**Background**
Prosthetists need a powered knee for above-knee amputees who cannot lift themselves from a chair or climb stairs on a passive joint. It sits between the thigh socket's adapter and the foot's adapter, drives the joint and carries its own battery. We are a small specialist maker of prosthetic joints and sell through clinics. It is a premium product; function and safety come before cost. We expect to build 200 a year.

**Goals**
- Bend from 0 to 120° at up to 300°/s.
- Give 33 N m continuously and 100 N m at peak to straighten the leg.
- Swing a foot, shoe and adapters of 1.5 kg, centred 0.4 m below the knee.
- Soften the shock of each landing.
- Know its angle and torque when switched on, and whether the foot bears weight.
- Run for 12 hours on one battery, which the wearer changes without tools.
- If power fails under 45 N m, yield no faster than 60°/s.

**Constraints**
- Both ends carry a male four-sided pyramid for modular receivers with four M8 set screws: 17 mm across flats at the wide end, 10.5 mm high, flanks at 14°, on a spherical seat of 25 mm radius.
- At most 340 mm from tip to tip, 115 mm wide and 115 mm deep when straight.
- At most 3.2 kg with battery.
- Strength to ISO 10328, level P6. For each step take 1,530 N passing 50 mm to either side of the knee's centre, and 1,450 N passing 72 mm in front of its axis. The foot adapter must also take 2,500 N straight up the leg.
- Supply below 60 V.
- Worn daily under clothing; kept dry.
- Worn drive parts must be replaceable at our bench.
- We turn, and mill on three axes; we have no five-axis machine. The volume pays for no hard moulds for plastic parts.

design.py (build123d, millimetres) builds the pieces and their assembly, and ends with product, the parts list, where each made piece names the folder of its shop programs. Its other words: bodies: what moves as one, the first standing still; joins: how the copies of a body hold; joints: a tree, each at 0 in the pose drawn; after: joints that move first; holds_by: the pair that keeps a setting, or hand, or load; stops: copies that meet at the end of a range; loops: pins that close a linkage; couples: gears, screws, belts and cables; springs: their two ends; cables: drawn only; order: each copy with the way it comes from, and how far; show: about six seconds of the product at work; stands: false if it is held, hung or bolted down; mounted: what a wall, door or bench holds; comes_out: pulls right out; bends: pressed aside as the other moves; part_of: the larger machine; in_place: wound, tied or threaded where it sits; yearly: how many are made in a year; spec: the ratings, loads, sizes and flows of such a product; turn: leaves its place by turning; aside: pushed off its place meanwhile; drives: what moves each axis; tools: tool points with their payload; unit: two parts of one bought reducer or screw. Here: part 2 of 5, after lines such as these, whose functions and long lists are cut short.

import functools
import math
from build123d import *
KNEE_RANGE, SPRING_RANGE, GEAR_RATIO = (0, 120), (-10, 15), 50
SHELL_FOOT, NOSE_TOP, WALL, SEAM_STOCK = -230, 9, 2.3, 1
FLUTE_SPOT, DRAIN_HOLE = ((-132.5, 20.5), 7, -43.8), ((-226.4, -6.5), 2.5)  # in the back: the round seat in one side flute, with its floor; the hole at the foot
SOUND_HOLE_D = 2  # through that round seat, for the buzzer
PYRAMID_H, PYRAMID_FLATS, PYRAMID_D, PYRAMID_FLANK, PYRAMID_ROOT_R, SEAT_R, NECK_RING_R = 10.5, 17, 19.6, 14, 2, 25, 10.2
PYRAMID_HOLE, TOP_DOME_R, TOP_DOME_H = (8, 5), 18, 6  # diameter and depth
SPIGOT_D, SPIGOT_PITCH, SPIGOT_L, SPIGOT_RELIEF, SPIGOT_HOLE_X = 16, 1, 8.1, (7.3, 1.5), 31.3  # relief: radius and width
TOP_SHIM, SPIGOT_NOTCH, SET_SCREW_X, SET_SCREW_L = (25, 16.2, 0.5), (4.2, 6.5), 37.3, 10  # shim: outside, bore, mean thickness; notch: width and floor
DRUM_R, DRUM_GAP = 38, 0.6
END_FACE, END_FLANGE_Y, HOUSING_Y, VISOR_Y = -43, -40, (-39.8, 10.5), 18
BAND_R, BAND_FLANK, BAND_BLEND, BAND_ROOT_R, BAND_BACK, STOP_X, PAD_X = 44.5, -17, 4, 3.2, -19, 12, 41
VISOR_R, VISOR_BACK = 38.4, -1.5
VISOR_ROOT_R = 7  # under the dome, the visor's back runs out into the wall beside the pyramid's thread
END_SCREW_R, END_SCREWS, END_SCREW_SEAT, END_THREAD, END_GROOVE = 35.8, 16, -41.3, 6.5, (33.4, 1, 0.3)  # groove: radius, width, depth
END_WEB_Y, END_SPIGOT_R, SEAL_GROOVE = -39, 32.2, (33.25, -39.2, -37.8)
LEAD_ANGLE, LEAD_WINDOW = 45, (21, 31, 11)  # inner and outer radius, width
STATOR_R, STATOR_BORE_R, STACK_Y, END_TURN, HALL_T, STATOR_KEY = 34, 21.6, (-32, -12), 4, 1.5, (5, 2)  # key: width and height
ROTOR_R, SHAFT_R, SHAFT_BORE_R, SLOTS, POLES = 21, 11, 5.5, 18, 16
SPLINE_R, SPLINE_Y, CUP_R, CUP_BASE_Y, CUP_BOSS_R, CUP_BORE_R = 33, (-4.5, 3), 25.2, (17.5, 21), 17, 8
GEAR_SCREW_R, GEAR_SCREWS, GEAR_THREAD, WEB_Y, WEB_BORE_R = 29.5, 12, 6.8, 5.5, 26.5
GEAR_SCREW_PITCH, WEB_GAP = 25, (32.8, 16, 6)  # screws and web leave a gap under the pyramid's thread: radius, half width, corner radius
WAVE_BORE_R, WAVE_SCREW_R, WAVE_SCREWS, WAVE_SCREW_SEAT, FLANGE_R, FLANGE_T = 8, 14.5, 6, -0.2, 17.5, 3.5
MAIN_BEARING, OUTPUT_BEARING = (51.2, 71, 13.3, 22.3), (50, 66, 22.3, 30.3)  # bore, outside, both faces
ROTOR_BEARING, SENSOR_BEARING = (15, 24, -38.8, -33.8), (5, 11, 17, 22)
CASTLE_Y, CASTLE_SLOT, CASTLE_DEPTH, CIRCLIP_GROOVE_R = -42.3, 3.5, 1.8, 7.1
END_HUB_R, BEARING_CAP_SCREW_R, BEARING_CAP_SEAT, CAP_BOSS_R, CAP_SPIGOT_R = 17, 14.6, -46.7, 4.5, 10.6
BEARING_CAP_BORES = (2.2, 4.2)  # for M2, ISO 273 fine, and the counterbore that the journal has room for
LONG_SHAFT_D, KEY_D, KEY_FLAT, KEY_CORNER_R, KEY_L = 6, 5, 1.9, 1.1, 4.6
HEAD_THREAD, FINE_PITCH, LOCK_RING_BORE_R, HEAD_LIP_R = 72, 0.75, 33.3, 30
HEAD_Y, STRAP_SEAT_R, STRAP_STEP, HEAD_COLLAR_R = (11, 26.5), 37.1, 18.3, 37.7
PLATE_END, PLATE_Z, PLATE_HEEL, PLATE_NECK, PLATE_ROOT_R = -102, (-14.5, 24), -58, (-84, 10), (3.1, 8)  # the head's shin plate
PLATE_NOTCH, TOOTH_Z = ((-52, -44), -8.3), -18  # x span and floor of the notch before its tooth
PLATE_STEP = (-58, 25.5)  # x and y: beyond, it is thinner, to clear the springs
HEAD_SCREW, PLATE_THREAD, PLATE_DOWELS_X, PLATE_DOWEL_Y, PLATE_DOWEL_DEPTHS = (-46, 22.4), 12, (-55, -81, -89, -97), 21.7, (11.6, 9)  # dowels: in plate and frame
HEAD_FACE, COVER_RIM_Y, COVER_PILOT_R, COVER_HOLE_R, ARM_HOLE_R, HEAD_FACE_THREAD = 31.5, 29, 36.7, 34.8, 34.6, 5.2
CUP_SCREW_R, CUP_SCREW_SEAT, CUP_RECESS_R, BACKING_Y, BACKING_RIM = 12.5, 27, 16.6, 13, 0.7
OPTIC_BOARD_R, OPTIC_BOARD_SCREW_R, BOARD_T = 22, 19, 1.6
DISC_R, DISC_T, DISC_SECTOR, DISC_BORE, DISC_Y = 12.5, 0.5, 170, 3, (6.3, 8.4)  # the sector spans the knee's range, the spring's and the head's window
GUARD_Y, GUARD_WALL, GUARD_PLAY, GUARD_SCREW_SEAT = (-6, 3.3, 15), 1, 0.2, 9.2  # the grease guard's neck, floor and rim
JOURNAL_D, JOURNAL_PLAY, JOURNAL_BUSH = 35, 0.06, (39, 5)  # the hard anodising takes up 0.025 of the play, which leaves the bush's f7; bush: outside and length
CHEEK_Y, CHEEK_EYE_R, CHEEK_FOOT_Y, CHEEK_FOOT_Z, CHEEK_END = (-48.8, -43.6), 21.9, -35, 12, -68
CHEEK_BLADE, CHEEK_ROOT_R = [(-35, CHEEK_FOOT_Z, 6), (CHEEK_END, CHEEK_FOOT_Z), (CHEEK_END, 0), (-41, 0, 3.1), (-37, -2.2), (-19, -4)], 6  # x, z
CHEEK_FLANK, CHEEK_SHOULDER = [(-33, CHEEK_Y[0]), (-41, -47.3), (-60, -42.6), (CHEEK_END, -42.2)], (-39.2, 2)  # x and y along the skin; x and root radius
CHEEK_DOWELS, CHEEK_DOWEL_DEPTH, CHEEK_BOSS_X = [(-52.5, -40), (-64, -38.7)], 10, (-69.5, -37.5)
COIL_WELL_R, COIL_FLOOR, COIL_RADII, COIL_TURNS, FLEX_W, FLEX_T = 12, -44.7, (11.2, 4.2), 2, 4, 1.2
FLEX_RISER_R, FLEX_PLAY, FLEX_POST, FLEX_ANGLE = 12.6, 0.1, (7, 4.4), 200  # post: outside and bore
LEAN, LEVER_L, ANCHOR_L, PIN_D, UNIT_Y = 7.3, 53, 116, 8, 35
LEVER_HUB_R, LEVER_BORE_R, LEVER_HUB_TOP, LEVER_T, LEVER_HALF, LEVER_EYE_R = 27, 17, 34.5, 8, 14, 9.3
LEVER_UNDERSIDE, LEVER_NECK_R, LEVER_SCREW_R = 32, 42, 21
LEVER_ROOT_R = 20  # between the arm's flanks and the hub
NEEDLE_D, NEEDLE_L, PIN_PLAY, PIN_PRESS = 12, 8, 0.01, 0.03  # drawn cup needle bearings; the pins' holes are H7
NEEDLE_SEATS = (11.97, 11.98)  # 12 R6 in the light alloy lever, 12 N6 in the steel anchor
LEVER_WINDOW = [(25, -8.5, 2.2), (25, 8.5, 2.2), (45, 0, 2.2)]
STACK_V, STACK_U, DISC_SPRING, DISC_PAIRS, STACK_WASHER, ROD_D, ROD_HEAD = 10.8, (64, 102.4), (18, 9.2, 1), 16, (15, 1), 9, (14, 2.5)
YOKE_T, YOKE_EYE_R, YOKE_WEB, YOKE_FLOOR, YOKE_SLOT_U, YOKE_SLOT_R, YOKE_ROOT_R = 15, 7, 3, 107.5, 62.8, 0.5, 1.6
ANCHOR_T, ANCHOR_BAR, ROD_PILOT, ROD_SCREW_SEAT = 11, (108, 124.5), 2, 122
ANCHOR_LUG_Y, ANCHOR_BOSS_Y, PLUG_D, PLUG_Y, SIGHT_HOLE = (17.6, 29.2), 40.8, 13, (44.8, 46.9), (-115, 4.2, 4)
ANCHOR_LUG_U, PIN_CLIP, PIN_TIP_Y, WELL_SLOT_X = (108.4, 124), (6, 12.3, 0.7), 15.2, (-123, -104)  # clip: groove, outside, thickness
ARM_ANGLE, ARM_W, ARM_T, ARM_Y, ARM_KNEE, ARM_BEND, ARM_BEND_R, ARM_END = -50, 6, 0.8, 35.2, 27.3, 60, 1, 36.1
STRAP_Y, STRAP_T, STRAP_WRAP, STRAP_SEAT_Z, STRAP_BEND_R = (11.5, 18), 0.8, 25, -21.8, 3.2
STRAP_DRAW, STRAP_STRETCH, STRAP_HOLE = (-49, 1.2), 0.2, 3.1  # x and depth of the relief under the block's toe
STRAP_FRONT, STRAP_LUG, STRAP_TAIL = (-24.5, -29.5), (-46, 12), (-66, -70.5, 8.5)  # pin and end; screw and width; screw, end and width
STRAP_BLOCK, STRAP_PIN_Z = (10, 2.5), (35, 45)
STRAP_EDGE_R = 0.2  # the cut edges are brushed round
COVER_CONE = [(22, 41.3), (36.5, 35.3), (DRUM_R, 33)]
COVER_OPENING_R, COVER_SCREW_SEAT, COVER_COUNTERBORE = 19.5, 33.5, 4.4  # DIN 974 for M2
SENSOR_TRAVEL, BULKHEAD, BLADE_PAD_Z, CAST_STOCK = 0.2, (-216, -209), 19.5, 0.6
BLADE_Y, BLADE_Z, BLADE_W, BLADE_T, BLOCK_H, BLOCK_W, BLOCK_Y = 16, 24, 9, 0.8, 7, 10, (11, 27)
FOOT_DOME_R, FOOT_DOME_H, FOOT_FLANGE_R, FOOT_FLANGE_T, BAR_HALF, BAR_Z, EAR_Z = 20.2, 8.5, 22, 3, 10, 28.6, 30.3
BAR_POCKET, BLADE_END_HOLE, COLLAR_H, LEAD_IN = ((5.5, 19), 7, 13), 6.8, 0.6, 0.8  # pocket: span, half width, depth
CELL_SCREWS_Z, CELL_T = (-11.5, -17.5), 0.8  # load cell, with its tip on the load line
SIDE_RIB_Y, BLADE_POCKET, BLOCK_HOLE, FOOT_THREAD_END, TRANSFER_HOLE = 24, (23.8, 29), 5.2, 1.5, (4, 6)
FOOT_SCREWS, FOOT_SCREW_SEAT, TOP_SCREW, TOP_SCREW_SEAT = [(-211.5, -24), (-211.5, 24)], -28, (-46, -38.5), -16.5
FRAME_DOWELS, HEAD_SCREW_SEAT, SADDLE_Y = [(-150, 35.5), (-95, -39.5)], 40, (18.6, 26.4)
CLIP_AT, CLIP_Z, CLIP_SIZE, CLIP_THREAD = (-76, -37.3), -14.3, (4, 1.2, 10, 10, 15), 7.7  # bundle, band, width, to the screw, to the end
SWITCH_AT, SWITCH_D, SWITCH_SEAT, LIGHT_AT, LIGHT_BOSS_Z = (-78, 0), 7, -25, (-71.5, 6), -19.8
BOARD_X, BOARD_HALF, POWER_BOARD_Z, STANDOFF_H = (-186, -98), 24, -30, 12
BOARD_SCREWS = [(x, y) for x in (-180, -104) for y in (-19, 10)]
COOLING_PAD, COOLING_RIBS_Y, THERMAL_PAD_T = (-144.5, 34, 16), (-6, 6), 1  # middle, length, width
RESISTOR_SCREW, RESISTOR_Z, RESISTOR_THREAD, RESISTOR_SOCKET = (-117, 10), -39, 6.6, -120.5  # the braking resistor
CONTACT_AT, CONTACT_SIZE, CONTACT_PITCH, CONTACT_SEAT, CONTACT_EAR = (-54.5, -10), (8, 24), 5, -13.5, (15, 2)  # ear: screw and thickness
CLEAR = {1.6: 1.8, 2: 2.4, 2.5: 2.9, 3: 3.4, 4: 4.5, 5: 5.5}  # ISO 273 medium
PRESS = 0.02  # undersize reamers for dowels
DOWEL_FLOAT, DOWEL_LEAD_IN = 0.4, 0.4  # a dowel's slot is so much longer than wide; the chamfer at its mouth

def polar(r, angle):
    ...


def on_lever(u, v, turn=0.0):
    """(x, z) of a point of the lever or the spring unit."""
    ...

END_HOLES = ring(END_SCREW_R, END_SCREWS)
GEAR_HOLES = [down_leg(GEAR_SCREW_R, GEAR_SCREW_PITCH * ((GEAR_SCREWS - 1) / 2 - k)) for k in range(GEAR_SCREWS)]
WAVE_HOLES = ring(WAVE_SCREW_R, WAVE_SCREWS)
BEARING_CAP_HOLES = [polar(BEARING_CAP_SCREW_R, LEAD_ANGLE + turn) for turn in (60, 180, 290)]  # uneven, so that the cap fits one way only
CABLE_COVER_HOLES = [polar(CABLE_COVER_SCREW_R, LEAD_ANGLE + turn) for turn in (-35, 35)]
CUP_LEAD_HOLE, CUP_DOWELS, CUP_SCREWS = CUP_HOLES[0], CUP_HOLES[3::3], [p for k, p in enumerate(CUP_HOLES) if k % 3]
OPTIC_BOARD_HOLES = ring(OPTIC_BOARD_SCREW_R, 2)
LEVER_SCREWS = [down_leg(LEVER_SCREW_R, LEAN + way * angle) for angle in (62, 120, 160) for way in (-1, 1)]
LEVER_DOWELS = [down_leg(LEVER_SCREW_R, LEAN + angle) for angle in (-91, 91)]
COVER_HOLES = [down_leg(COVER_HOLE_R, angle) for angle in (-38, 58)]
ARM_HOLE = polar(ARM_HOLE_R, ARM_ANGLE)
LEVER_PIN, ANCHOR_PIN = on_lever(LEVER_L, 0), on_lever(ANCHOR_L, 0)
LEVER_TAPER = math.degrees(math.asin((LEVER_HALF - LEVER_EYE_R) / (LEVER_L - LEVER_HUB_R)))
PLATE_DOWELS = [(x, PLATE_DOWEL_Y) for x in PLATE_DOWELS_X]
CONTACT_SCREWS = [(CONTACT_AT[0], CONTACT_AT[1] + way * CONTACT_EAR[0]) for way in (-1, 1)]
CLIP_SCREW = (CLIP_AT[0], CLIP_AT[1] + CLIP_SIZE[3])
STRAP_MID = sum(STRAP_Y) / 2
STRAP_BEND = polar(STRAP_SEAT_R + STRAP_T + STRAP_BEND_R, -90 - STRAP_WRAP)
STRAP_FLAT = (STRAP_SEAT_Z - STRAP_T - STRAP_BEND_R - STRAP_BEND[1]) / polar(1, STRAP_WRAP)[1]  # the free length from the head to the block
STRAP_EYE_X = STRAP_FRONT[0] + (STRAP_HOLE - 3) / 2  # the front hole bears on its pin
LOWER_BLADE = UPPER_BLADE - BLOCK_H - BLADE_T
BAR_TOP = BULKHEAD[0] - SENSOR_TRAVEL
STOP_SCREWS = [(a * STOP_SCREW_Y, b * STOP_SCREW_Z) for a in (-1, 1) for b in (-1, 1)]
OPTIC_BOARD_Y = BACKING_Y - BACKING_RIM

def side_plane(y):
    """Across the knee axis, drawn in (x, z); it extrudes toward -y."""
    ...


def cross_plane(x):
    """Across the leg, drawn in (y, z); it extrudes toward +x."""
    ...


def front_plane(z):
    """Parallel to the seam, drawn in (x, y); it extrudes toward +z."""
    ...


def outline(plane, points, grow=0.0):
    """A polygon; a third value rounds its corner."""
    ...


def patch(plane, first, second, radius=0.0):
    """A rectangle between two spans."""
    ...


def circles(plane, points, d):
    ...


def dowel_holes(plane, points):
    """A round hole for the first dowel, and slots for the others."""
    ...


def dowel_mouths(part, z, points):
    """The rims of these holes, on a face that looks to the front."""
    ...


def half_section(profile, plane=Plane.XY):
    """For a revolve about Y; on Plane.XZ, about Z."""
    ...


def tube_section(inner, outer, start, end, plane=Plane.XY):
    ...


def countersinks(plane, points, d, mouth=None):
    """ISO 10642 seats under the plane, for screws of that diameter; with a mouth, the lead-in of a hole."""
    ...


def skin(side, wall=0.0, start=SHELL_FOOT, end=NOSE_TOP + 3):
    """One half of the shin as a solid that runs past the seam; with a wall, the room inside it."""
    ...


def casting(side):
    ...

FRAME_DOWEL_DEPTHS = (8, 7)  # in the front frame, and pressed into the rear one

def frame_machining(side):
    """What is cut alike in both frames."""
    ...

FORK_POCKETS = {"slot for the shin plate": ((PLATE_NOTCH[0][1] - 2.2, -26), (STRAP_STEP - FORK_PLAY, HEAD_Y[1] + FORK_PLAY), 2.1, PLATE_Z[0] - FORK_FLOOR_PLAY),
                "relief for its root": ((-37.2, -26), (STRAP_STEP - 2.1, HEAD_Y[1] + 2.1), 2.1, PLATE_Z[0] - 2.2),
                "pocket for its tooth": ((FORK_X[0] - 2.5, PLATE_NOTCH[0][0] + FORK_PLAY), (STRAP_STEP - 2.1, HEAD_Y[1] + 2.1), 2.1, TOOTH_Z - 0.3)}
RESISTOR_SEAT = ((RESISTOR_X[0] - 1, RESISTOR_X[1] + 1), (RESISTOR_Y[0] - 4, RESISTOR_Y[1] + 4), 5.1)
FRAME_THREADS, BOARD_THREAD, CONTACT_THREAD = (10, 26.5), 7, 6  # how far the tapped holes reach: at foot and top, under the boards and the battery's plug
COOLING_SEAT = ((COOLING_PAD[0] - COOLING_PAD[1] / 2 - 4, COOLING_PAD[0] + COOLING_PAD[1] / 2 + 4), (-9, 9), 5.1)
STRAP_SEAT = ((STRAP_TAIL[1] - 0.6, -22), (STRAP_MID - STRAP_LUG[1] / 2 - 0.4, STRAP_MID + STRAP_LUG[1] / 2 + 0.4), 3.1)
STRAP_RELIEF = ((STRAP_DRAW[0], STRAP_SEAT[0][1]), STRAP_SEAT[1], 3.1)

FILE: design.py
def make_rear_frame():
    with BuildPart() as frame:
        add(casting(-1))
        add(frame_machining(-1), mode=Mode.SUBTRACT)
        extrude(circles(front_plane(0), FRAME_DOWELS, 4 - PRESS), -FRAME_DOWEL_DEPTHS[1], mode=Mode.SUBTRACT)
        extrude(circles(front_plane(0), [*FOOT_SCREWS, TOP_SCREW], CLEAR[3]), -50, mode=Mode.SUBTRACT)
        extrude(circles(front_plane(FOOT_SCREW_SEAT), FOOT_SCREWS, 6), -20, mode=Mode.SUBTRACT)
        extrude(circles(front_plane(TOP_SCREW_SEAT), [TOP_SCREW], 6), -20, mode=Mode.SUBTRACT)
        extrude(circles(front_plane(POWER_BOARD_Z), BOARD_SCREWS, 8), 2, mode=Mode.SUBTRACT)
        extrude(circles(front_plane(POWER_BOARD_Z), BOARD_SCREWS, 3), -BOARD_THREAD, mode=Mode.SUBTRACT)  # M3
        extrude(patch(front_plane(POWER_BOARD_Z - THERMAL_PAD_T), *COOLING_SEAT), 2, mode=Mode.SUBTRACT)
        extrude(patch(front_plane(RESISTOR_Z), *RESISTOR_SEAT), 2, mode=Mode.SUBTRACT)
        extrude(circles(front_plane(RESISTOR_Z), [RESISTOR_SCREW], 3), -RESISTOR_THREAD, mode=Mode.SUBTRACT)  # M3
        extrude(circles(front_plane(CONTACT_SEAT), CONTACT_SCREWS, 8), 2, mode=Mode.SUBTRACT)
        extrude(circles(front_plane(CONTACT_SEAT), CONTACT_SCREWS, 3), -CONTACT_THREAD, mode=Mode.SUBTRACT)  # M3
        extrude(circles(cross_plane(BULKHEAD[0] - 1), [(0, z) for z in CELL_SCREWS_Z], 3), 9, mode=Mode.SUBTRACT)  # M3
        extrude(patch(front_plane(STRAP_SEAT_Z), *STRAP_SEAT), -20, mode=Mode.SUBTRACT)
        extrude(patch(front_plane(STRAP_SEAT_Z), *STRAP_RELIEF), STRAP_DRAW[1], mode=Mode.SUBTRACT)
        for x, y, radius, floor in FORK_POCKETS.values():
            extrude(patch(front_plane(0), x, y, radius), floor, mode=Mode.SUBTRACT)
        extrude(circles(front_plane(CLIP_Z), [CLIP_SCREW], 4), -CLIP_THREAD, mode=Mode.SUBTRACT)  # M4
        extrude(circles(front_plane(0), [(STRAP_LUG[0], STRAP_MID)], 4), -25, mode=Mode.SUBTRACT)  # M4
        extrude(circles(front_plane(-10), [(STRAP_TAIL[0], STRAP_MID)], 3), -15, mode=Mode.SUBTRACT)  # M3
        extrude(circles(front_plane(-10), [SWITCH_AT], SWITCH_D), -30, mode=Mode.SUBTRACT)
        extrude(circles(front_plane(SWITCH_SEAT), [SWITCH_AT], 9), -15, mode=Mode.SUBTRACT)
        extrude(circles(front_plane(-10), [LIGHT_AT], 3.1), -30, mode=Mode.SUBTRACT)
        extrude(circles(front_plane(LIGHT_BOSS_Z), [LIGHT_AT], 5), 8, mode=Mode.SUBTRACT)
        extrude(circles(front_plane(FLUTE_SPOT[2]), FLUTE_SPOT[:1], FLUTE_SPOT[1]), -5, mode=Mode.SUBTRACT)
        extrude(circles(front_plane(FLUTE_SPOT[2] + 5), FLUTE_SPOT[:1], SOUND_HOLE_D), -8, mode=Mode.SUBTRACT)
        extrude(circles(front_plane(-EAR_Z - 1), DRAIN_HOLE[:1], DRAIN_HOLE[1]), -5, mode=Mode.SUBTRACT)
    return frame.part


def make_screw_plug():
    with BuildPart() as plug:
        extrude(circles(front_plane(HEAD_SCREW_SEAT + 4), [HEAD_SCREW], 7.3), 10)
        add(skin(1), mode=Mode.INTERSECT)
    return plug.part

# ---------------------------------------------------------------- pyramids

def dome_profile(rim_r, height):
    """The corners of a spherical seat with the round blank of its pyramid, standing on z = 0, and the sphere's centre."""
    centre, tip, hole = height - math.sqrt(SEAT_R ** 2 - NECK_RING_R ** 2), height + PYRAMID_H, PYRAMID_HOLE
    return [(0, 0), (rim_r, 0), (rim_r, centre + math.sqrt(SEAT_R ** 2 - rim_r ** 2)), (NECK_RING_R, height), (PYRAMID_D / 2, height), (PYRAMID_D / 2, tip - 0.6),
            (PYRAMID_D / 2 - 0.6, tip), (hole[0] / 2, tip), (hole[0] / 2, tip - hole[1]), (0, tip - hole[1])], centre


def dome_section(rim_r, height):
    corners, _ = dome_profile(rim_r, height)
    with BuildSketch(Plane.XZ) as section:
        with BuildLine():
            Polyline(*corners[3:], *corners[:3])
            RadiusArc(*corners[2:4], -SEAT_R)
        make_face()
    return section.sketch


PYRAMID_NECK = PYRAMID_FLATS - 2 * PYRAMID_H * math.tan(math.radians(PYRAMID_FLANK))


def pyramid_flanks(neck):
    """What the four flanks take from the round blank; each runs into the dome's top with a radius."""
    reach = PYRAMID_D / 2 + 2
    with BuildPart() as waste:
        for turn in (0, 90, 180, 270):
            extrude(outline(Plane.XZ.rotated((0, 0, turn)), [(PYRAMID_NECK / 2, neck, PYRAMID_ROOT_R), (reach, neck), (reach, neck + PYRAMID_H), (PYRAMID_FLATS / 2, neck + PYRAMID_H)]), reach, both=True)
    return waste.part


SPIGOT = [(0, -SPIGOT_L), (SPIGOT_D / 2, -SPIGOT_L, 0.6), (SPIGOT_D / 2, -SPIGOT_RELIEF[1]), (SPIGOT_RELIEF[0], -SPIGOT_RELIEF[1]), (SPIGOT_RELIEF[0], 0), (0, 0)]


def make_top_pyramid():
    """Its M16 x 1 spigot is drawn up until a notch meets the set screw, which the shim brings about at 90 to 110 N m; the flanks then stand square.
    The 31 kN keep it on its seat. Its own x points to the front."""
    with BuildPart() as pyramid:
        revolve(half_section(SPIGOT, Plane.XZ), Axis.Z)
        with BuildSketch(front_plane(-SPIGOT_L)):
            with PolarLocations(SPIGOT_NOTCH[1], 2):
                Rectangle(5, SPIGOT_NOTCH[0], align=(Align.MIN, Align.CENTER))
        extrude(amount=SPIGOT_L - SPIGOT_RELIEF[1] + 0.3, mode=Mode.SUBTRACT)
        revolve(dome_section(TOP_DOME_R, TOP_DOME_H), Axis.Z)
        add(pyramid_flanks(TOP_DOME_H), mode=Mode.SUBTRACT)
    return pyramid.part


def make_top_shim():
    """Ground for its own knee, to 0.003: the pyramid is tried at 100 N m on a gauge ring, and each degree that it is off square is 1/360 mm.
    Half a pitch, from 0.25 to 0.75, reaches a notch from any start of the threads.."""
    return make_tube(*TOP_SHIM)


def bar_pocket(way):
    """Lightens the bottom pyramid's bar on one side of the transfer block."""
    (near, far), half, _ = BAR_POCKET
    return patch(front_plane(SHELL_FOOT - BAR_TOP), (way * near, way * far), (-half, half), 4.1)


def make_bottom_pyramid():
    """Its own z points down the leg from the shell's foot, its x to the front."""
    with BuildPart() as pyramid:
        revolve(dome_section(FOOT_DOME_R, FOOT_DOME_H), Axis.Z)
        with BuildSketch() as flange:
            Circle(FOOT_FLANGE_R)
            RectangleRounded(2 * EAR_Z, 2 * BAR_HALF, 3)
            fillet([v for v in flange.vertices() if abs(v.X) < FOOT_FLANGE_R and abs(v.Y) > 1], 4.2)
        extrude(amount=-FOOT_FLANGE_T)
        with BuildSketch() as pads:
            RectangleRounded(2 * BAR_Z, 2 * BAR_HALF, 3)
            RectangleRounded(BLOCK_W, 2 * BLADE_Y + BLOCK_W, 2)
            fillet([v for v in pads.vertices() if abs(abs(v.Y) - BAR_HALF) < 0.1 and abs(v.X) < BLOCK_W], 2.1)
        extrude(amount=SHELL_FOOT - LOWER_BLADE)
        extrude(patch(Plane.XY, (-BAR_Z, BAR_Z), (-BAR_HALF, BAR_HALF), 3), SHELL_FOOT - BAR_TOP)
        add(pyramid_flanks(FOOT_DOME_H), mode=Mode.SUBTRACT)
        stops = [(z, y) for y, z in STOP_SCREWS]
        extrude(circles(Plane.XY, stops, CLEAR[4]), -20, mode=Mode.SUBTRACT)
        add(countersinks(Plane.XY, stops, 4), mode=Mode.SUBTRACT)
        extrude(circles(front_plane(FOOT_THREAD_END), [(0, -BLADE_Y), (0, BLADE_Y)], 5), -10, mode=Mode.SUBTRACT)  # M5
        extrude(circles(front_plane(SHELL_FOOT - BAR_TOP), [(0, 0)], TRANSFER_HOLE[0]), TRANSFER_HOLE[1], mode=Mode.SUBTRACT)
        for way in (-1, 1):
            extrude(bar_pocket(way), BAR_POCKET[2], dir=(0, 0, 1), mode=Mode.SUBTRACT)
    return pyramid.part


# ---------------------------------------------------------------- thigh side of the actuator

HOUSING_BORE = [(0, HOUSING_Y[0]), (STATOR_R + 0.5, HOUSING_Y[0]), (STATOR_R, HOUSING_Y[0] + 0.5), (STATOR_R, STACK_Y[1]), (SPLINE_R, STACK_Y[1]), (SPLINE_R, SPLINE_Y[1]),
                (WEB_BORE_R, SPLINE_Y[1]), (WEB_BORE_R, WEB_Y), (SPLINE_R, WEB_Y), (SPLINE_R, HOUSING_Y[1] - 0.4), (SPLINE_R + 0.4, HOUSING_Y[1]), (0, HOUSING_Y[1])]


VISOR_HEEL = VISOR_BACK - VISOR_ROOT_R


def visor_side():
    """The room that the visor may take. At the back its underside is flat, parallel to the strap's free length at full bend."""
    lean = KNEE_RANGE[1] - 90 - STRAP_WRAP
    x, z = polar(VISOR_R, lean)
    heel = x + (z - VISOR_HEEL) * math.tan(math.radians(lean))
    return outline(Plane.XY, [(STOP_X, z), (x, z), (heel, VISOR_HEEL), (50, VISOR_HEEL), (50, 50), (STOP_X, 50)])


def visor_back():
    """What is cut away behind the visor, down from the pad."""
    return patch(cross_plane(PAD_X), (HOUSING_Y[1], HOUSING_Y[1] + 3 * VISOR_ROOT_R), (VISOR_BACK - 3 * VISOR_ROOT_R, VISOR_BACK), VISOR_ROOT_R)


def web_gap():
    """The web runs out into the wall on both sides of the pyramid's hole, which would notch its root."""
    radius, half, corner = WEB_GAP
    with BuildSketch(side_plane(WEB_Y)) as gap:
        Circle(radius)
        Rectangle(DRUM_R, 2 * half, align=(Align.MIN, Align.CENTER), mode=Mode.INTERSECT)
        fillet(gap.vertices(), corner)
    return gap.sketch


def make_housing():
    """The pyramid's pull draws it 0.04 out of round, so its seats are bored with a dummy spigot drawn up in the thread."""
    with BuildPart() as housing:
        with BuildSketch(side_plane(VISOR_Y)) as profile:
            Circle(BAND_R)
            add(patch(Plane.XY, (STOP_X, PAD_X), (BAND_BACK, BAND_R)), mode=Mode.INTERSECT)
            Circle(DRUM_R)
            fillet([v for v in profile.vertices() if abs(math.hypot(v.X, v.Y) - DRUM_R) < 0.01 and abs(v.Y) > 1], BAND_ROOT_R)
        extrude(amount=VISOR_Y - HOUSING_Y[0])
        revolve(outline(Plane.XY, [(DRUM_R, HOUSING_Y[0]), (DRUM_R, BAND_FLANK, BAND_BLEND), (50, BAND_FLANK), (50, HOUSING_Y[0])]), Axis.Y, mode=Mode.SUBTRACT)
        with BuildSketch(side_plane(VISOR_Y)):  # the band goes on as a visor over the strap
            Circle(50)
            add(visor_side(), mode=Mode.SUBTRACT)
            Circle(VISOR_R)
        extrude(amount=VISOR_Y - HOUSING_Y[1], mode=Mode.SUBTRACT)
        extrude(visor_back(), DRUM_R - PAD_X, mode=Mode.SUBTRACT)
        revolve(half_section(HOUSING_BORE), Axis.Y, mode=Mode.SUBTRACT)
        extrude(web_gap(), WEB_Y - SPLINE_Y[1], mode=Mode.SUBTRACT)
        extrude(circles(side_plane(WEB_Y), GEAR_HOLES, CLEAR[3]), WEB_Y - SPLINE_Y[1], mode=Mode.SUBTRACT)
        extrude(circles(side_plane(HOUSING_Y[0]), END_HOLES, 1.6), -END_THREAD, mode=Mode.SUBTRACT)  # M1.6
        extrude(circles(cross_plane(PAD_X), [(0, 0)], SPIGOT_D), SPIGOT_HOLE_X - PAD_X, mode=Mode.SUBTRACT)  # M16 x 1
        extrude(circles(front_plane(BAND_BACK - 1), [(SET_SCREW_X, 0)], 4), 1 - BAND_BACK, mode=Mode.SUBTRACT)  # M4
    return housing.part


KEY_TOP = STACK_Y[0] + STATOR_KEY[1]
END_RING = [(ROTOR_BEARING[1] / 2, END_FACE, 0.3), (DRUM_R, END_FACE, 0.3), (DRUM_R, END_FLANGE_Y, 0.25), (STATOR_R - 0.02, END_FLANGE_Y),
            (STATOR_R - 0.02, SEAL_GROOVE[1]), SEAL_GROOVE[:2], SEAL_GROOVE[::2], (STATOR_R - 0.02, SEAL_GROOVE[2]), (STATOR_R - 0.02, KEY_TOP, 0.3),
            (END_SPIGOT_R, KEY_TOP), (END_SPIGOT_R, END_WEB_Y), (END_HUB_R, END_WEB_Y), (END_HUB_R, ROTOR_BEARING[3] + 0.8, 0.3),
            (ROTOR_BEARING[1] / 2 - 1, ROTOR_BEARING[3] + 0.8), (ROTOR_BEARING[1] / 2 - 1, ROTOR_BEARING[3]), (ROTOR_BEARING[1] / 2, ROTOR_BEARING[3])]


def lead_window(y):
    inner, outer, width = LEAD_WINDOW
    return patch(side_plane(y) * Rot(0, 0, LEAD_ANGLE), (inner, outer), (-width / 2, width / 2), 2.5)


def flex_way(y, span, play=0.0, radius=0.0):
    """A strip along the radius on which the leads leave the motor."""
    return patch(side_plane(y) * Rot(0, 0, LEAD_ANGLE), span, (-FLEX_W / 2 - play, FLEX_W / 2 + play), radius)


FLEX_FLOOR = END_FACE + FLEX_T + 2 * FLEX_PLAY
FLEX_CHANNEL, FLEX_SLOT = ((9, LEAD_WINDOW[0] + 3), 0.7, 2.1), ((11, FLEX_RISER_R + FLEX_T + 0.6), 0.7, 1.1)  # in the end ring's face and through the bearing cap


def stator_key(y, play=0.0):
    """The lug on the end ring's spigot, opposite the leads; with play, its notch in the stator."""
    half = STATOR_KEY[0] / 2 + play
    return patch(side_plane(y) * Rot(0, 0, LEAD_ANGLE + 180), (END_SPIGOT_R - 0.4, STATOR_R + 1), (-half, half))


def make_end_ring():
    """Its spigot keys the stator and clamps it against the housing's shoulder, so that the motor comes out whole when the gear is changed."""
    radius, width, depth = END_GROOVE
    with BuildPart() as end_ring:
        revolve(half_section(END_RING), Axis.Y)
        extrude(circles(side_plane(KEY_TOP), [(0, 0)], 2 * DRUM_R) - stator_key(KEY_TOP), STATOR_KEY[1], mode=Mode.SUBTRACT)
        revolve(tube_section(radius - width / 2, radius + width / 2, END_FACE, END_FACE + depth), Axis.Y, mode=Mode.SUBTRACT)
        extrude(circles(side_plane(END_FLANGE_Y), END_HOLES, CLEAR[1.6]), 4, mode=Mode.SUBTRACT)
        extrude(circles(side_plane(END_SCREW_SEAT), END_HOLES, 3.2), 3, mode=Mode.SUBTRACT)
        extrude(circles(side_plane(END_FACE), BEARING_CAP_HOLES, 2), -6.5, mode=Mode.SUBTRACT)  # M2
        extrude(circles(side_plane(END_WEB_Y), CABLE_COVER_HOLES, 2), 5, mode=Mode.SUBTRACT)  # M2
        extrude(lead_window(END_WEB_Y), 5, mode=Mode.SUBTRACT)
        extrude(flex_way(FLEX_FLOOR, *FLEX_CHANNEL), 3, mode=Mode.SUBTRACT)
    return end_ring.part


JOURNAL_R, CAP_PILOT_R = (JOURNAL_D - JOURNAL_PLAY) / 2, ROTOR_BEARING[1] / 2 - 0.005
BEARING_CAP = [(CLEAR[2] / 2, COIL_FLOOR), (COIL_WELL_R, COIL_FLOOR), (COIL_WELL_R, CHEEK_Y[0], 0.3), (JOURNAL_R, CHEEK_Y[0], 0.3), (JOURNAL_R, END_FACE), (CAP_PILOT_R, END_FACE),
               (CAP_PILOT_R, ROTOR_BEARING[2], 0.3), (CLEAR[2] / 2, ROTOR_BEARING[2])]


def shaft_key(y, play=0.0):
    """The flatted end of the long sensor shaft."""
    with BuildSketch(side_plane(y)) as key:
        Circle(KEY_D / 2 + play)
        with Locations((KEY_FLAT + play, 0)):
            Rectangle(KEY_D, 2 * KEY_D, align=(Align.MIN, Align.CENTER), mode=Mode.SUBTRACT)
        fillet([v for v in key.vertices() if abs(v.Y) > 0.5], KEY_CORNER_R + play)
    return key.sketch


def make_bearing_cap():
    """The journal of the knee's second bearing. It clamps the rotor bearing and holds the clock spring."""
    with BuildPart() as cap:
        revolve(half_section(BEARING_CAP), Axis.Y)
        revolve(tube_section(CAP_BOSS_R, CAP_SPIGOT_R, END_FACE, ROTOR_BEARING[2]), Axis.Y, mode=Mode.SUBTRACT)
        extrude(shaft_key(ROTOR_BEARING[2], 0.02), ROTOR_BEARING[2] - END_FACE, mode=Mode.SUBTRACT)
        extrude(circles(side_plane(END_FACE), BEARING_CAP_HOLES, BEARING_CAP_BORES[0]), 6, mode=Mode.SUBTRACT)
        extrude(circles(side_plane(BEARING_CAP_SEAT), BEARING_CAP_HOLES, BEARING_CAP_BORES[1]), 3, mode=Mode.SUBTRACT)
        extrude(flex_way(END_FACE + 0.2, *FLEX_SLOT), 7, mode=Mode.SUBTRACT)
    return cap.part


def cheek_side(y, grow=0.0):
    """The cheek as seen along the knee axis; its front edge leaves the eye at a tangent."""
    x, z, _ = CHEEK_BLADE[0]
    tangent = polar(CHEEK_EYE_R, math.degrees(math.atan2(z, x) - math.acos(CHEEK_EYE_R / math.hypot(x, z))))
    with BuildSketch(side_plane(y)) as side:
        Circle(CHEEK_EYE_R)
        add(outline(Plane.XY, [tangent, *CHEEK_BLADE]))
        fillet(side.vertices().sort_by_distance(CHEEK_BLADE[-1])[0], CHEEK_ROOT_R)
        if grow:
            offset(amount=grow)
    return side.sketch


CHEEK_PLAN = [(CHEEK_EYE_R + 1, CHEEK_Y[0]), *CHEEK_FLANK, (CHEEK_END, CHEEK_FOOT_Y), (CHEEK_SHOULDER[0], CHEEK_FOOT_Y), (CHEEK_SHOULDER[0], CHEEK_Y[1], CHEEK_SHOULDER[1]), (CHEEK_EYE_R + 1, CHEEK_Y[1])]


def make_cheek():
    """Carries the thigh on the motor side, so that the main bearing and the head are rid of its tilt. Its foot is dowelled and clamped between the frames.."""
    with BuildPart() as cheek:
        extrude(cheek_side(CHEEK_FOOT_Y), CHEEK_FOOT_Y - CHEEK_Y[0])
        extrude(outline(Plane.XY, CHEEK_PLAN), CHEEK_EYE_R + 1, both=True, mode=Mode.INTERSECT)
        extrude(circles(side_plane(CHEEK_Y[1]), [(0, 0)], JOURNAL_BUSH[0]), 6, mode=Mode.SUBTRACT)
        add(countersinks(side_plane(CHEEK_Y[0]), [(0, 0)], JOURNAL_BUSH[0], JOURNAL_BUSH[0] + 0.6), mode=Mode.SUBTRACT)
        extrude(circles(Plane.XY, [TOP_SCREW], CLEAR[3]), CHEEK_FOOT_Z, mode=Mode.SUBTRACT)
        extrude(dowel_holes(Plane.XY, CHEEK_DOWELS), CHEEK_FOOT_Z, mode=Mode.SUBTRACT)
        chamfer(dowel_mouths(cheek, CHEEK_FOOT_Z, CHEEK_DOWELS), DOWEL_LEAD_IN)
    return cheek.part


WAVE_Y = (SPLINE_Y[0] + 0.3, SPLINE_Y[1] - 0.3)
ROTOR_Y = (STACK_Y[0] - 0.5, STACK_Y[1] + 0.5)
ROTOR_SHAFT = [(SHAFT_BORE_R, CASTLE_Y), (ROTOR_BEARING[0] / 2, CASTLE_Y, 0.3), (ROTOR_BEARING[0] / 2, ROTOR_BEARING[2] - 1), (CIRCLIP_GROOVE_R, ROTOR_BEARING[2] - 1), (CIRCLIP_GROOVE_R, ROTOR_BEARING[2]),
               (ROTOR_BEARING[0] / 2, ROTOR_BEARING[2]), (ROTOR_BEARING[0] / 2, ROTOR_BEARING[3]), (8.8, ROTOR_BEARING[3]), (8.8, ROTOR_Y[0]), (SHAFT_R - 0.02, ROTOR_Y[0], 0.4),
               (SHAFT_R - 0.02, ROTOR_Y[1]), (SHAFT_R + 1, ROTOR_Y[1]), (SHAFT_R + 1, WAVE_Y[0] - FLANGE_T), (FLANGE_R, WAVE_Y[0] - FLANGE_T, 0.3), (FLANGE_R, WAVE_Y[0], 0.3),
               (WAVE_BORE_R + 1.98, WAVE_Y[0]), (WAVE_BORE_R + 1.98, WAVE_Y[0] + 4, 0.4), (WAVE_BORE_R, WAVE_Y[0] + 4, 0.4), (WAVE_BORE_R, ROTOR_Y[0] + 3), (SHAFT_BORE_R, ROTOR_Y[0] + 3)]


def make_rotor_shaft():
    with BuildPart() as shaft:
        revolve(half_section(ROTOR_SHAFT), Axis.Y)
        extrude(circles(side_plane(WAVE_Y[0]), WAVE_HOLES, 2.5), FLANGE_T, mode=Mode.SUBTRACT)  # M2.5
        with BuildSketch(side_plane(CASTLE_Y + CASTLE_DEPTH)):  # castellated end
            for angle in (0, 60, 120):
                Rectangle(20, CASTLE_SLOT, rotation=angle)
        extrude(amount=CASTLE_DEPTH, mode=Mode.SUBTRACT)
    return shaft.part


# ---------------------------------------------------------------- head, output and spring unit

HEAD_RELIEF = (MAIN_BEARING[2], MAIN_BEARING[2] + 1.2)
MAIN_SEAT_R = (MAIN_BEARING[1] - PRESS) / 2
HEAD_BORE = [(HEAD_THREAD / 2, HEAD_Y[0]), (HEAD_THREAD / 2, HEAD_RELIEF[0]), (HEAD_THREAD / 2 + 0.1, HEAD_RELIEF[0]), (HEAD_THREAD / 2 + 0.1, HEAD_RELIEF[1]), (MAIN_SEAT_R, HEAD_RELIEF[1]),
             (MAIN_SEAT_R, MAIN_BEARING[3] + 0.2), (OUTPUT_BEARING[1] / 2, MAIN_BEARING[3] + 0.2, 0.4), (OUTPUT_BEARING[1] / 2, OUTPUT_BEARING[3]), (HEAD_LIP_R, OUTPUT_BEARING[3]), (HEAD_LIP_R, HEAD_FACE)]


def plate_step(y):
    return patch(side_plane(y), (PLATE_END - 8, PLATE_STEP[0]), (PLATE_Z[0] - 8, PLATE_Z[1] + 8), 6.1)


def make_head():
    """The shin's ring-shaped head, in one piece with both bearing seats. Its long plate is dowelled to the front frame, and hooks over a bar of the rear one."""
    (tooth, root), floor = PLATE_NOTCH
    with BuildPart() as head:
        with BuildSketch(side_plane(HEAD_Y[1])) as profile:
            Circle(DRUM_R)
            add(outline(Plane.XY, [(0, PLATE_Z[1]), (PLATE_END, PLATE_Z[1], 1), (PLATE_END, PLATE_NECK[1], 2), (*PLATE_NECK, 5), (PLATE_HEEL, TOOTH_Z, 2),
                                   (tooth, TOOTH_Z, 1), (tooth, floor, 2.1), (root, floor, 2.1), (root, PLATE_Z[0], 1), (0, PLATE_Z[0])]))
            for z, radius in zip(PLATE_Z, PLATE_ROOT_R):
                fillet(profile.vertices().sort_by_distance((-math.sqrt(DRUM_R ** 2 - z ** 2), z))[0], radius)
        extrude(amount=HEAD_Y[1] - STRAP_STEP)
        extrude(plate_step(PLATE_STEP[1]), -2, mode=Mode.SUBTRACT)
        for r, y in ((STRAP_SEAT_R, (HEAD_Y[0], STRAP_STEP)), (HEAD_COLLAR_R, (HEAD_Y[1], COVER_RIM_Y)), (COVER_PILOT_R - 0.02, (COVER_RIM_Y, HEAD_FACE))):
            revolve(tube_section(0, r, *y), Axis.Y)
        revolve(half_section([(0, HEAD_Y[0]), *HEAD_BORE, (0, HEAD_FACE)]), Axis.Y, mode=Mode.SUBTRACT)
        extrude(circles(side_plane(HEAD_FACE), COVER_HOLES, 2), HEAD_FACE_THREAD, mode=Mode.SUBTRACT)  # M2
        extrude(circles(side_plane(HEAD_FACE), [ARM_HOLE], 1.6), HEAD_FACE_THREAD, mode=Mode.SUBTRACT)  # M1.6
        extrude(circles(front_plane(PLATE_Z[1]), [HEAD_SCREW], 4), -PLATE_THREAD, mode=Mode.SUBTRACT)  # M4
        extrude(dowel_holes(front_plane(PLATE_Z[1]), PLATE_DOWELS), -PLATE_DOWEL_DEPTHS[0], mode=Mode.SUBTRACT)
        chamfer(dowel_mouths(head, PLATE_Z[1], PLATE_DOWELS), DOWEL_LEAD_IN)
    return head.part


LOCK_RING = [(LOCK_RING_BORE_R, HEAD_Y[0]), (HEAD_THREAD / 2, HEAD_Y[0]), (HEAD_THREAD / 2, MAIN_BEARING[2], 0.3), (LOCK_RING_BORE_R, MAIN_BEARING[2])]
LOCK_SLOT, LOCK_SLOTS = (4, 0.7), 12


def make_lock_ring():
    """Clamps the outer rings of both large bearings, one on the other, against the head's lip.."""
    with BuildPart() as lock:
        revolve(half_section(LOCK_RING), Axis.Y)
        with BuildSketch(side_plane(HEAD_Y[0])):  # spanner slots
            with PolarLocations(LOCK_RING_BORE_R, LOCK_SLOTS):
                Rectangle(8, LOCK_SLOT[0])
        extrude(amount=-LOCK_SLOT[1], mode=Mode.SUBTRACT)
    return lock.part


COVER_SHOULDER = (OUTPUT_BEARING[0] / 2 + 1.3, OUTPUT_BEARING[2] - 1)
OUTPUT_COVER = [(4.5, BACKING_Y + 1.5), (CUP_BORE_R - 0.02, BACKING_Y + 1.5, 0.4), (CUP_BORE_R - 0.02, CUP_BASE_Y[1]), (CUP_BOSS_R, CUP_BASE_Y[1]), (CUP_BOSS_R, COVER_SHOULDER[1]), COVER_SHOULDER,
                (COVER_SHOULDER[0], OUTPUT_BEARING[2]), (OUTPUT_BEARING[0] / 2, OUTPUT_BEARING[2]), (OUTPUT_BEARING[0] / 2, OUTPUT_BEARING[3], 0.4), (CUP_RECESS_R, OUTPUT_BEARING[3], 0.3),
                (CUP_RECESS_R, CUP_SCREW_SEAT), (SENSOR_BEARING[1] / 2 + 0.015, CUP_SCREW_SEAT, 0.3), (SENSOR_BEARING[1] / 2 + 0.015, SENSOR_BEARING[2]), (4.5, SENSOR_BEARING[2])]
LEAD_HOLE_D, ENCODER_LEAD_D, BACKING_DOWEL_HOLE = 4, 1.5, 4.2  # the dowels only clock the backing plate until its screws are in


def cup_holes(y, screw_d, dowel_d=4):
    """Six screws, two dowels and the encoder lead pass through the cup's base."""
    return circles(side_plane(y), CUP_SCREWS, screw_d) + circles(side_plane(y), CUP_DOWELS, dowel_d) + circles(side_plane(y), [CUP_LEAD_HOLE], LEAD_HOLE_D)


def make_output_cover():
    with BuildPart() as cover:
        revolve(half_section(OUTPUT_COVER), Axis.Y)
        extrude(cup_holes(OUTPUT_BEARING[3], CLEAR[4], 4 - PRESS), 10, mode=Mode.SUBTRACT)
        extrude(circles(side_plane(OUTPUT_BEARING[3]), LEVER_SCREWS, 3), 10, mode=Mode.SUBTRACT)  # M3
        extrude(circles(side_plane(OUTPUT_BEARING[3]), LEVER_DOWELS, 4 - PRESS), 10, mode=Mode.SUBTRACT)
    return cover.part


BACKING_PLATE = [(CUP_BORE_R, BACKING_Y, 0.3), (CUP_BOSS_R, BACKING_Y), (CUP_BOSS_R, OPTIC_BOARD_Y), (OPTIC_BOARD_R, OPTIC_BOARD_Y, 0.3), (OPTIC_BOARD_R, CUP_BASE_Y[0] - 2, 0.3),
                 (CUP_BOSS_R, CUP_BASE_Y[0] - 2), (CUP_BOSS_R, CUP_BASE_Y[0], 0.3), (CUP_BORE_R, CUP_BASE_Y[0], 0.3)]


def make_backing_plate():
    with BuildPart() as plate:
        revolve(half_section(BACKING_PLATE), Axis.Y)
        extrude(cup_holes(CUP_BASE_Y[0], 4, BACKING_DOWEL_HOLE), 6, mode=Mode.SUBTRACT)  # M4
        extrude(circles(side_plane(CUP_BASE_Y[0]), OPTIC_BOARD_HOLES, 2), 7, mode=Mode.SUBTRACT)  # M2
    return plate.part


LEVER_Y = (UNIT_Y - LEVER_T / 2, UNIT_Y + LEVER_T / 2)

def lever_arm(y):
    """The arm's outline: parallel over the hub, then tapering to the eye."""
    touch = polar(LEVER_EYE_R, 90 - LEVER_TAPER)
    shoulder = LEVER_L + touch[0] - (LEVER_HALF - touch[1]) / math.tan(math.radians(LEVER_TAPER))
    half = [(12, LEVER_HALF), (shoulder, LEVER_HALF), (LEVER_L + touch[0], touch[1])]
    with BuildSketch(side_plane(y)) as arm:
        Polygon(*(on_lever(u, v) for u, v in half), *(on_lever(u, -v) for u, v in half[::-1]), align=None)
        with Locations(LEVER_PIN):
            Circle(LEVER_EYE_R)
    return arm.sketch


def lever_root():
    """The arm's tapered flanks, run on and blended into the hub."""
    u, v = polar(LEVER_EYE_R, 90 - LEVER_TAPER)
    half = [(0, v + (LEVER_L + u) * math.tan(math.radians(LEVER_TAPER))), (LEVER_L + u, v)]
    with BuildSketch(side_plane(LEVER_HUB_TOP)) as root:
        Circle(LEVER_HUB_R)
        Polygon(*(on_lever(a, b) for a, b in half), *(on_lever(a, -b) for a, b in half[::-1]), align=None)
        fillet([p for p in root.vertices() if abs(math.hypot(p.X, p.Y) - LEVER_HUB_R) < 0.01 and p.X < 0], LEVER_ROOT_R)
    return root.sketch


def make_lever():
    with BuildPart() as lever:
        extrude(circles(side_plane(LEVER_HUB_TOP), [(0, 0)], 2 * LEVER_HUB_R), LEVER_HUB_TOP - OUTPUT_BEARING[3])
        extrude(lever_arm(LEVER_Y[1]), LEVER_T)
        extrude(lever_root(), LEVER_HUB_TOP - LEVER_UNDERSIDE)
        revolve(tube_section(LEVER_HUB_R, LEVER_NECK_R, LEVER_Y[0] - 1, LEVER_UNDERSIDE), Axis.Y, mode=Mode.SUBTRACT)  # clears the head
        extrude(circles(side_plane(LEVER_Y[1]), [(0, 0)], 2 * LEVER_BORE_R), 10, mode=Mode.SUBTRACT)
        extrude(outline(side_plane(LEVER_Y[1]), [(*on_lever(u, v), r) for u, v, r in LEVER_WINDOW]), 10, mode=Mode.SUBTRACT)
        extrude(circles(side_plane(LEVER_Y[1]), [LEVER_PIN], NEEDLE_SEATS[0]), 10, mode=Mode.SUBTRACT)
        extrude(dowel_holes(side_plane(LEVER_HUB_TOP), LEVER_DOWELS), 6, mode=Mode.SUBTRACT)
        extrude(circles(side_plane(LEVER_HUB_TOP), LEVER_SCREWS, CLEAR[3]), 6, mode=Mode.SUBTRACT)
        add(countersinks(Plane((0, LEVER_HUB_TOP, 0), (1, 0, 0), (0, 1, 0)), [(x, -z) for x, z in LEVER_SCREWS], 3), mode=Mode.SUBTRACT)
    return lever.part


# The pieces of the spring unit are drawn with x along u, y along v and z along the knee axis, about the unit's middle plane.
YOKE_SIDE = [(LEVER_L - YOKE_EYE_R, YOKE_EYE_R, 6.5), (LEVER_L + 4.5, YOKE_EYE_R, 3), (STACK_U[0] - 1, YOKE_WEB / 2, 2.1), (STACK_U[1], YOKE_WEB / 2, YOKE_ROOT_R),
             (STACK_U[1], STACK_V + YOKE_T), (YOKE_FLOOR, STACK_V + YOKE_T)]


def make_spring_carrier():
    with BuildPart() as carrier:
        extrude(outline(Plane.XY, [*YOKE_SIDE, *((u, -v, *r) for u, v, *r in YOKE_SIDE[::-1])]), YOKE_T / 2, both=True)
        with BuildSketch(cross_plane(0)):
            SlotCenterToCenter(2 * STACK_V, YOKE_T)
        extrude(amount=YOKE_FLOOR, mode=Mode.INTERSECT)
        extrude(patch(Plane.XZ, (40, YOKE_SLOT_U), (-LEVER_T / 2 - 0.1, LEVER_T / 2 + 0.1), YOKE_SLOT_R), 10, both=True, mode=Mode.SUBTRACT)
        extrude(circles(Plane.XY, [(LEVER_L, 0)], PIN_D), YOKE_T, both=True, mode=Mode.SUBTRACT)
        with BuildSketch(cross_plane(STACK_U[1])):  # the rods slide in from the sides
            with Locations((-STACK_V - 6, 0), (STACK_V + 6, 0)):
                SlotCenterToCenter(12, ROD_D + 0.05)
        extrude(amount=YOKE_FLOOR - STACK_U[1], mode=Mode.SUBTRACT)
    return carrier.part


ANCHOR_HOLES = [(-STACK_V, 0), (STACK_V, 0)]


def make_spring_anchor():
    """A plain bar with the bearing in its middle. It stands clear of the carrier's floor, so that the springs' preload pulls on both pins and the lever has no lash."""
    start, end = ANCHOR_BAR
    with BuildPart() as anchor:
        with BuildSketch(cross_plane(start)):
            SlotCenterToCenter(2 * STACK_V, ANCHOR_T)
        extrude(amount=end - start)
        extrude(circles(Plane.XY, [(ANCHOR_L, 0)], NEEDLE_SEATS[1]), ANCHOR_T, both=True, mode=Mode.SUBTRACT)
        extrude(circles(cross_plane(ROD_SCREW_SEAT), ANCHOR_HOLES, 9), end - ROD_SCREW_SEAT, mode=Mode.SUBTRACT)
        extrude(circles(cross_plane(start), ANCHOR_HOLES, CLEAR[5]), end - start, mode=Mode.SUBTRACT)
        extrude(circles(cross_plane(start), ANCHOR_HOLES, ROD_D), ROD_PILOT, mode=Mode.SUBTRACT)
    return anchor.part


ROD_L, ROD_THREAD = ANCHOR_BAR[0] + ROD_PILOT - STACK_U[0], 12
SPRING_ROD = [(0, -ROD_HEAD[1]), (ROD_HEAD[0] / 2, -ROD_HEAD[1], 1), (ROD_HEAD[0] / 2, 0, 0.2), (ROD_D / 2 - 0.02, 0), (ROD_D / 2 - 0.02, ROD_L, 0.3), (0, ROD_L)]


def make_spring_rod():
    with BuildPart() as rod:
        revolve(half_section(SPRING_ROD, Plane.XZ), Axis.Z)
        extrude(circles(front_plane(ROD_L), [(0, 0)], 5), -ROD_THREAD, mode=Mode.SUBTRACT)  # M5
    return rod.part


PIN_R, PIN_STEP_R, PLUG_R, CLIP_SEAT = (PIN_D - PIN_PLAY) / 2, (PIN_D + PIN_PRESS) / 2, PLUG_D / 2 - 0.05, ANCHOR_LUG_Y[0] - 0.3
CLIP_GROOVE = (CLIP_SEAT - PIN_CLIP[2] - 0.05, CLIP_SEAT + 0.05)
ANCHOR_PIN_SECTION = [(r, y - PLUG_Y[0], *edge) for r, y, *edge in (
    (0, PIN_TIP_Y), (PIN_R, PIN_TIP_Y, 0.5), (PIN_R, CLIP_GROOVE[0]), (PIN_CLIP[0] / 2, CLIP_GROOVE[0]), (PIN_CLIP[0] / 2, CLIP_GROOVE[1]), (PIN_R, CLIP_GROOVE[1]),
    (PIN_R, ANCHOR_BOSS_Y), (PIN_STEP_R, ANCHOR_BOSS_Y), (PIN_STEP_R, PLUG_Y[0]), (PLUG_R, PLUG_Y[0], 0.3), (PLUG_R, PLUG_Y[1], 0.3), (0, PLUG_Y[1]))]
PIN_STEP = YOKE_T - 3
LEVER_PIN_SECTION = [(0, 0), (PIN_R, 0, 0.5), (PIN_R, PIN_STEP), (PIN_STEP_R, PIN_STEP), (PIN_STEP_R, YOKE_T, 0.3), (0, YOKE_T)]


def make_anchor_pin():
    """Hardened and ground as a raceway. Its last step is pressed into the boss, so that it neither turns nor frets; its head lies free, and a clip behind the lug keeps it in."""
    with BuildPart() as pin:
        revolve(half_section(ANCHOR_PIN_SECTION, Plane.XZ), Axis.Z)
    return pin.part


def make_lever_pin():
    """Hardened and ground as a raceway; only its last step is pressed into the carrier."""
    with BuildPart() as pin:
        revolve(half_section(LEVER_PIN_SECTION, Plane.XZ), Axis.Z)
    return pin.part


def make_strap():
    """Drawn as fitted: front leg, which hooks on a pin, wrap round the head, and the lug, whose tail is screwed to the rear frame.
    It is cut short, so that the block must draw its bend in toward the frame: 700 N in the strap. The relief under the block leaves 0.5 mm more to take up."""
    end = -90 - STRAP_WRAP
    ahead = Vector(polar(STRAP_FLAT, end - 90))
    centre = Vector(STRAP_BEND) + ahead
    with BuildPart() as strap:
        with BuildSketch(side_plane(STRAP_MID + STRAP_LUG[1] / 2)):
            with BuildLine():
                for rise in (0, STRAP_T):
                    r, bend = STRAP_SEAT_R + rise, STRAP_BEND_R + STRAP_T - rise
                    Line((STRAP_FRONT[1], r), (0, r))
                    wrap = CenterArc((0, 0), r, 90, end - 90)
                    Line(wrap @ 1, wrap @ 1 + ahead)
                    back = CenterArc(centre, bend, end + 180, STRAP_WRAP)
                    Line(back @ 1, (STRAP_TAIL[1], STRAP_SEAT_Z - rise))
                Line((STRAP_FRONT[1], STRAP_SEAT_R), (STRAP_FRONT[1], STRAP_SEAT_R + STRAP_T))
                Line((STRAP_TAIL[1], STRAP_SEAT_Z), (STRAP_TAIL[1], STRAP_SEAT_Z - STRAP_T))
            make_face()
        extrude(amount=STRAP_LUG[1])
        extrude(outline(Plane.XY, strap_edge(50)), 50, both=True, mode=Mode.INTERSECT)
        fillet(strap.edges().filter_by(is_cut_edge), STRAP_EDGE_R)
        extrude(circles(front_plane(STRAP_SEAT_R - 1), [(STRAP_EYE_X, STRAP_MID)], STRAP_HOLE), 3, mode=Mode.SUBTRACT)
        extrude(circles(front_plane(STRAP_SEAT_Z + 1), [(STRAP_LUG[0], STRAP_MID)], CLEAR[4]), -3, mode=Mode.SUBTRACT)
        extrude(circles(front_plane(STRAP_SEAT_Z + 1), [(STRAP_TAIL[0], STRAP_MID)], STRAP_HOLE), -3, mode=Mode.SUBTRACT)
    return strap.part


def is_cut_edge(edge):
    """Of the strap: it runs neither through the strip nor along a bend."""
    way, at_end = edge.tangent_at(0.5), min(abs(edge.center().X - x) for x in (STRAP_FRONT[1], STRAP_TAIL[1])) < 0.01
    return edge.geom_type != GeomType.LINE or abs(way.Z) < 0.999 and (abs(way.Y) < 0.999 or at_end)


def strap_edge(front):
    """The strap's outline from the tail of its lug to x = front."""
    x, lug, band, tail = STRAP_LUG[0], STRAP_LUG[1] / 2, (STRAP_Y[1] - STRAP_Y[0]) / 2, STRAP_TAIL[2] / 2
    half = [(front, band), (x + 9, band), (x + 4, lug), (x - 7, lug), (x - 11, tail), (STRAP_TAIL[1], tail, 2)]
    return [(a, STRAP_MID + b, *r) for a, b, *r in half] + [(a, STRAP_MID - b, *r) for a, b, *r in half[::-1]]


def make_strap_block():
    with BuildPart() as block:
        with BuildSketch():
            RectangleRounded(STRAP_BLOCK[0], STRAP_BLOCK[0], 1.5)
            Circle(CLEAR[4] / 2, mode=Mode.SUBTRACT)
        extrude(amount=STRAP_BLOCK[1])
    return block.part


# ---------------------------------------------------------------- encoders

LONG_SHAFT = [(0, END_FACE), (LONG_SHAFT_D / 2, END_FACE), (LONG_SHAFT_D / 2, DISC_Y[0]), (DISC_BORE / 2 - 0.02, DISC_Y[0]), (DISC_BORE / 2 - 0.02, DISC_Y[0] + 1, 0.2), (0, DISC_Y[0] + 1)]
SHORT_SHAFT = [(0, DISC_Y[1] - 0.5), (DISC_BORE / 2 - 0.02, DISC_Y[1] - 0.5, 0.2), (DISC_BORE / 2 - 0.02, DISC_Y[1] + DISC_T), (SENSOR_BEARING[0] / 2, DISC_Y[1] + DISC_T, 0.3),
               (SENSOR_BEARING[0] / 2, CUP_SCREW_SEAT), (3.3, CUP_SCREW_SEAT), (3.3, ARM_Y, 0.2), (0, ARM_Y)]
SHAFT_THREAD, KEY_LEAD_IN = 6.5, 0.3


def make_long_sensor_shaft():
    with BuildPart() as shaft:
        revolve(half_section(LONG_SHAFT), Axis.Y)
        revolve(tube_section(0, LONG_SHAFT_D, END_FACE, END_FACE + KEY_L), Axis.Y, mode=Mode.SUBTRACT)
        extrude(shaft_key(END_FACE + KEY_L), KEY_L)
        chamfer(shaft.faces().sort_by(Axis.Y)[0].edges(), KEY_LEAD_IN)
        extrude(circles(side_plane(END_FACE), [(0, 0)], 2), -SHAFT_THREAD, mode=Mode.SUBTRACT)  # M2
    return shaft.part


def make_short_sensor_shaft():
    with BuildPart() as shaft:
        revolve(half_section(SHORT_SHAFT), Axis.Y)
        extrude(circles(side_plane(ARM_Y), [(0, 0)], 2), SHAFT_THREAD, mode=Mode.SUBTRACT)  # M2
    return shaft.part


def make_encoder_disc():
    """Bought with its optical head; the etched lines are not drawn."""
    with BuildPart() as disc:
        with BuildSketch():
            Circle(DISC_R)
            Polygon((0, 0), polar(40, -DISC_SECTOR / 2), (40, 0), polar(40, DISC_SECTOR / 2), align=None, mode=Mode.INTERSECT)
            Circle(4)
            Circle(DISC_BORE / 2, mode=Mode.SUBTRACT)
        extrude(amount=DISC_T)
    return disc.part


def make_grease_guard():
    """Shuts heads and discs off from the gear's grease."""
    (neck, floor, rim), bore, inner = GUARD_Y, LONG_SHAFT_D / 2 + GUARD_PLAY, OPTIC_BOARD_R + GUARD_PLAY
    with BuildPart() as guard:
        revolve(half_section([(bore, neck, 0.3), (bore + 1.3, neck), (bore + 1.3, floor), (inner + GUARD_WALL, floor, 0.3), (inner + GUARD_WALL, rim), (inner, rim, 0.3),
                              (inner, floor + GUARD_WALL), (bore, floor + GUARD_WALL)]), Axis.Y)
        extrude(circles(side_plane(OPTIC_BOARD_Y - BOARD_T), OPTIC_BOARD_HOLES, 6.8), OPTIC_BOARD_Y - BOARD_T - floor)
        extrude(circles(side_plane(OPTIC_BOARD_Y), OPTIC_BOARD_HOLES, CLEAR[2]), 10, mode=Mode.SUBTRACT)
        extrude(circles(side_plane(GUARD_SCREW_SEAT), OPTIC_BOARD_HOLES, 4.4), 10, mode=Mode.SUBTRACT)
    return guard.part


ARM_DROP = ARM_Y - HEAD_FACE
ARM_FOOT = ARM_KNEE + ARM_DROP / math.tan(math.radians(ARM_BEND))
ARM_HOLE_D, ARM_SLOT = 2.2, (13.5, 16, 2.4)  # slot: middle, length, width


def arm_plan(gain=0.0):
    """gain: how much longer it is before it is bent."""
    with BuildSketch() as plan:
        add(patch(Plane.XY, (-ARM_W / 2, ARM_END + gain), (-ARM_W / 2, ARM_W / 2), 1.9))
        Circle(ARM_HOLE_D / 2, mode=Mode.SUBTRACT)
        with Locations((ARM_SLOT[0], 0)):
            SlotOverall(*ARM_SLOT[1:], mode=Mode.SUBTRACT)
        with Locations((ARM_HOLE_R + gain + 2, 0)):
            SlotCenterToCenter(4, CLEAR[1.6], mode=Mode.SUBTRACT)
    return plan.sketch


def make_sensor_arm():
    """Its own x runs outward from the knee axis, and its foot lies on z = 0."""
    slip = ARM_T * math.tan(math.radians(ARM_BEND / 2))
    with BuildPart() as arm:
        extrude(outline(Plane.XZ, [(-ARM_W / 2, ARM_DROP), (ARM_KNEE, ARM_DROP, ARM_BEND_R), (ARM_FOOT, 0, ARM_BEND_R + ARM_T), (ARM_END, 0), (ARM_END, ARM_T), (ARM_FOOT + slip, ARM_T, ARM_BEND_R),
                                   (ARM_KNEE + slip, ARM_DROP + ARM_T, ARM_BEND_R + ARM_T), (-ARM_W / 2, ARM_DROP + ARM_T)]), ARM_W / 2, both=True)
        extrude(arm_plan(), 10, both=True, mode=Mode.INTERSECT)
    return arm.part


# ---------------------------------------------------------------- covers

LEVER_COVER = [(COVER_OPENING_R, COVER_CONE[0][1]), *COVER_CONE, (DRUM_R, COVER_RIM_Y, 0.25), (COVER_PILOT_R, COVER_RIM_Y, 0.3), (COVER_PILOT_R, HEAD_FACE), (31, HEAD_FACE), (31, 35.9), (COVER_OPENING_R, 40.2)]
ARM_POCKET = ((27, 36.3), (-4.2, 4.2), 2.1, 34)
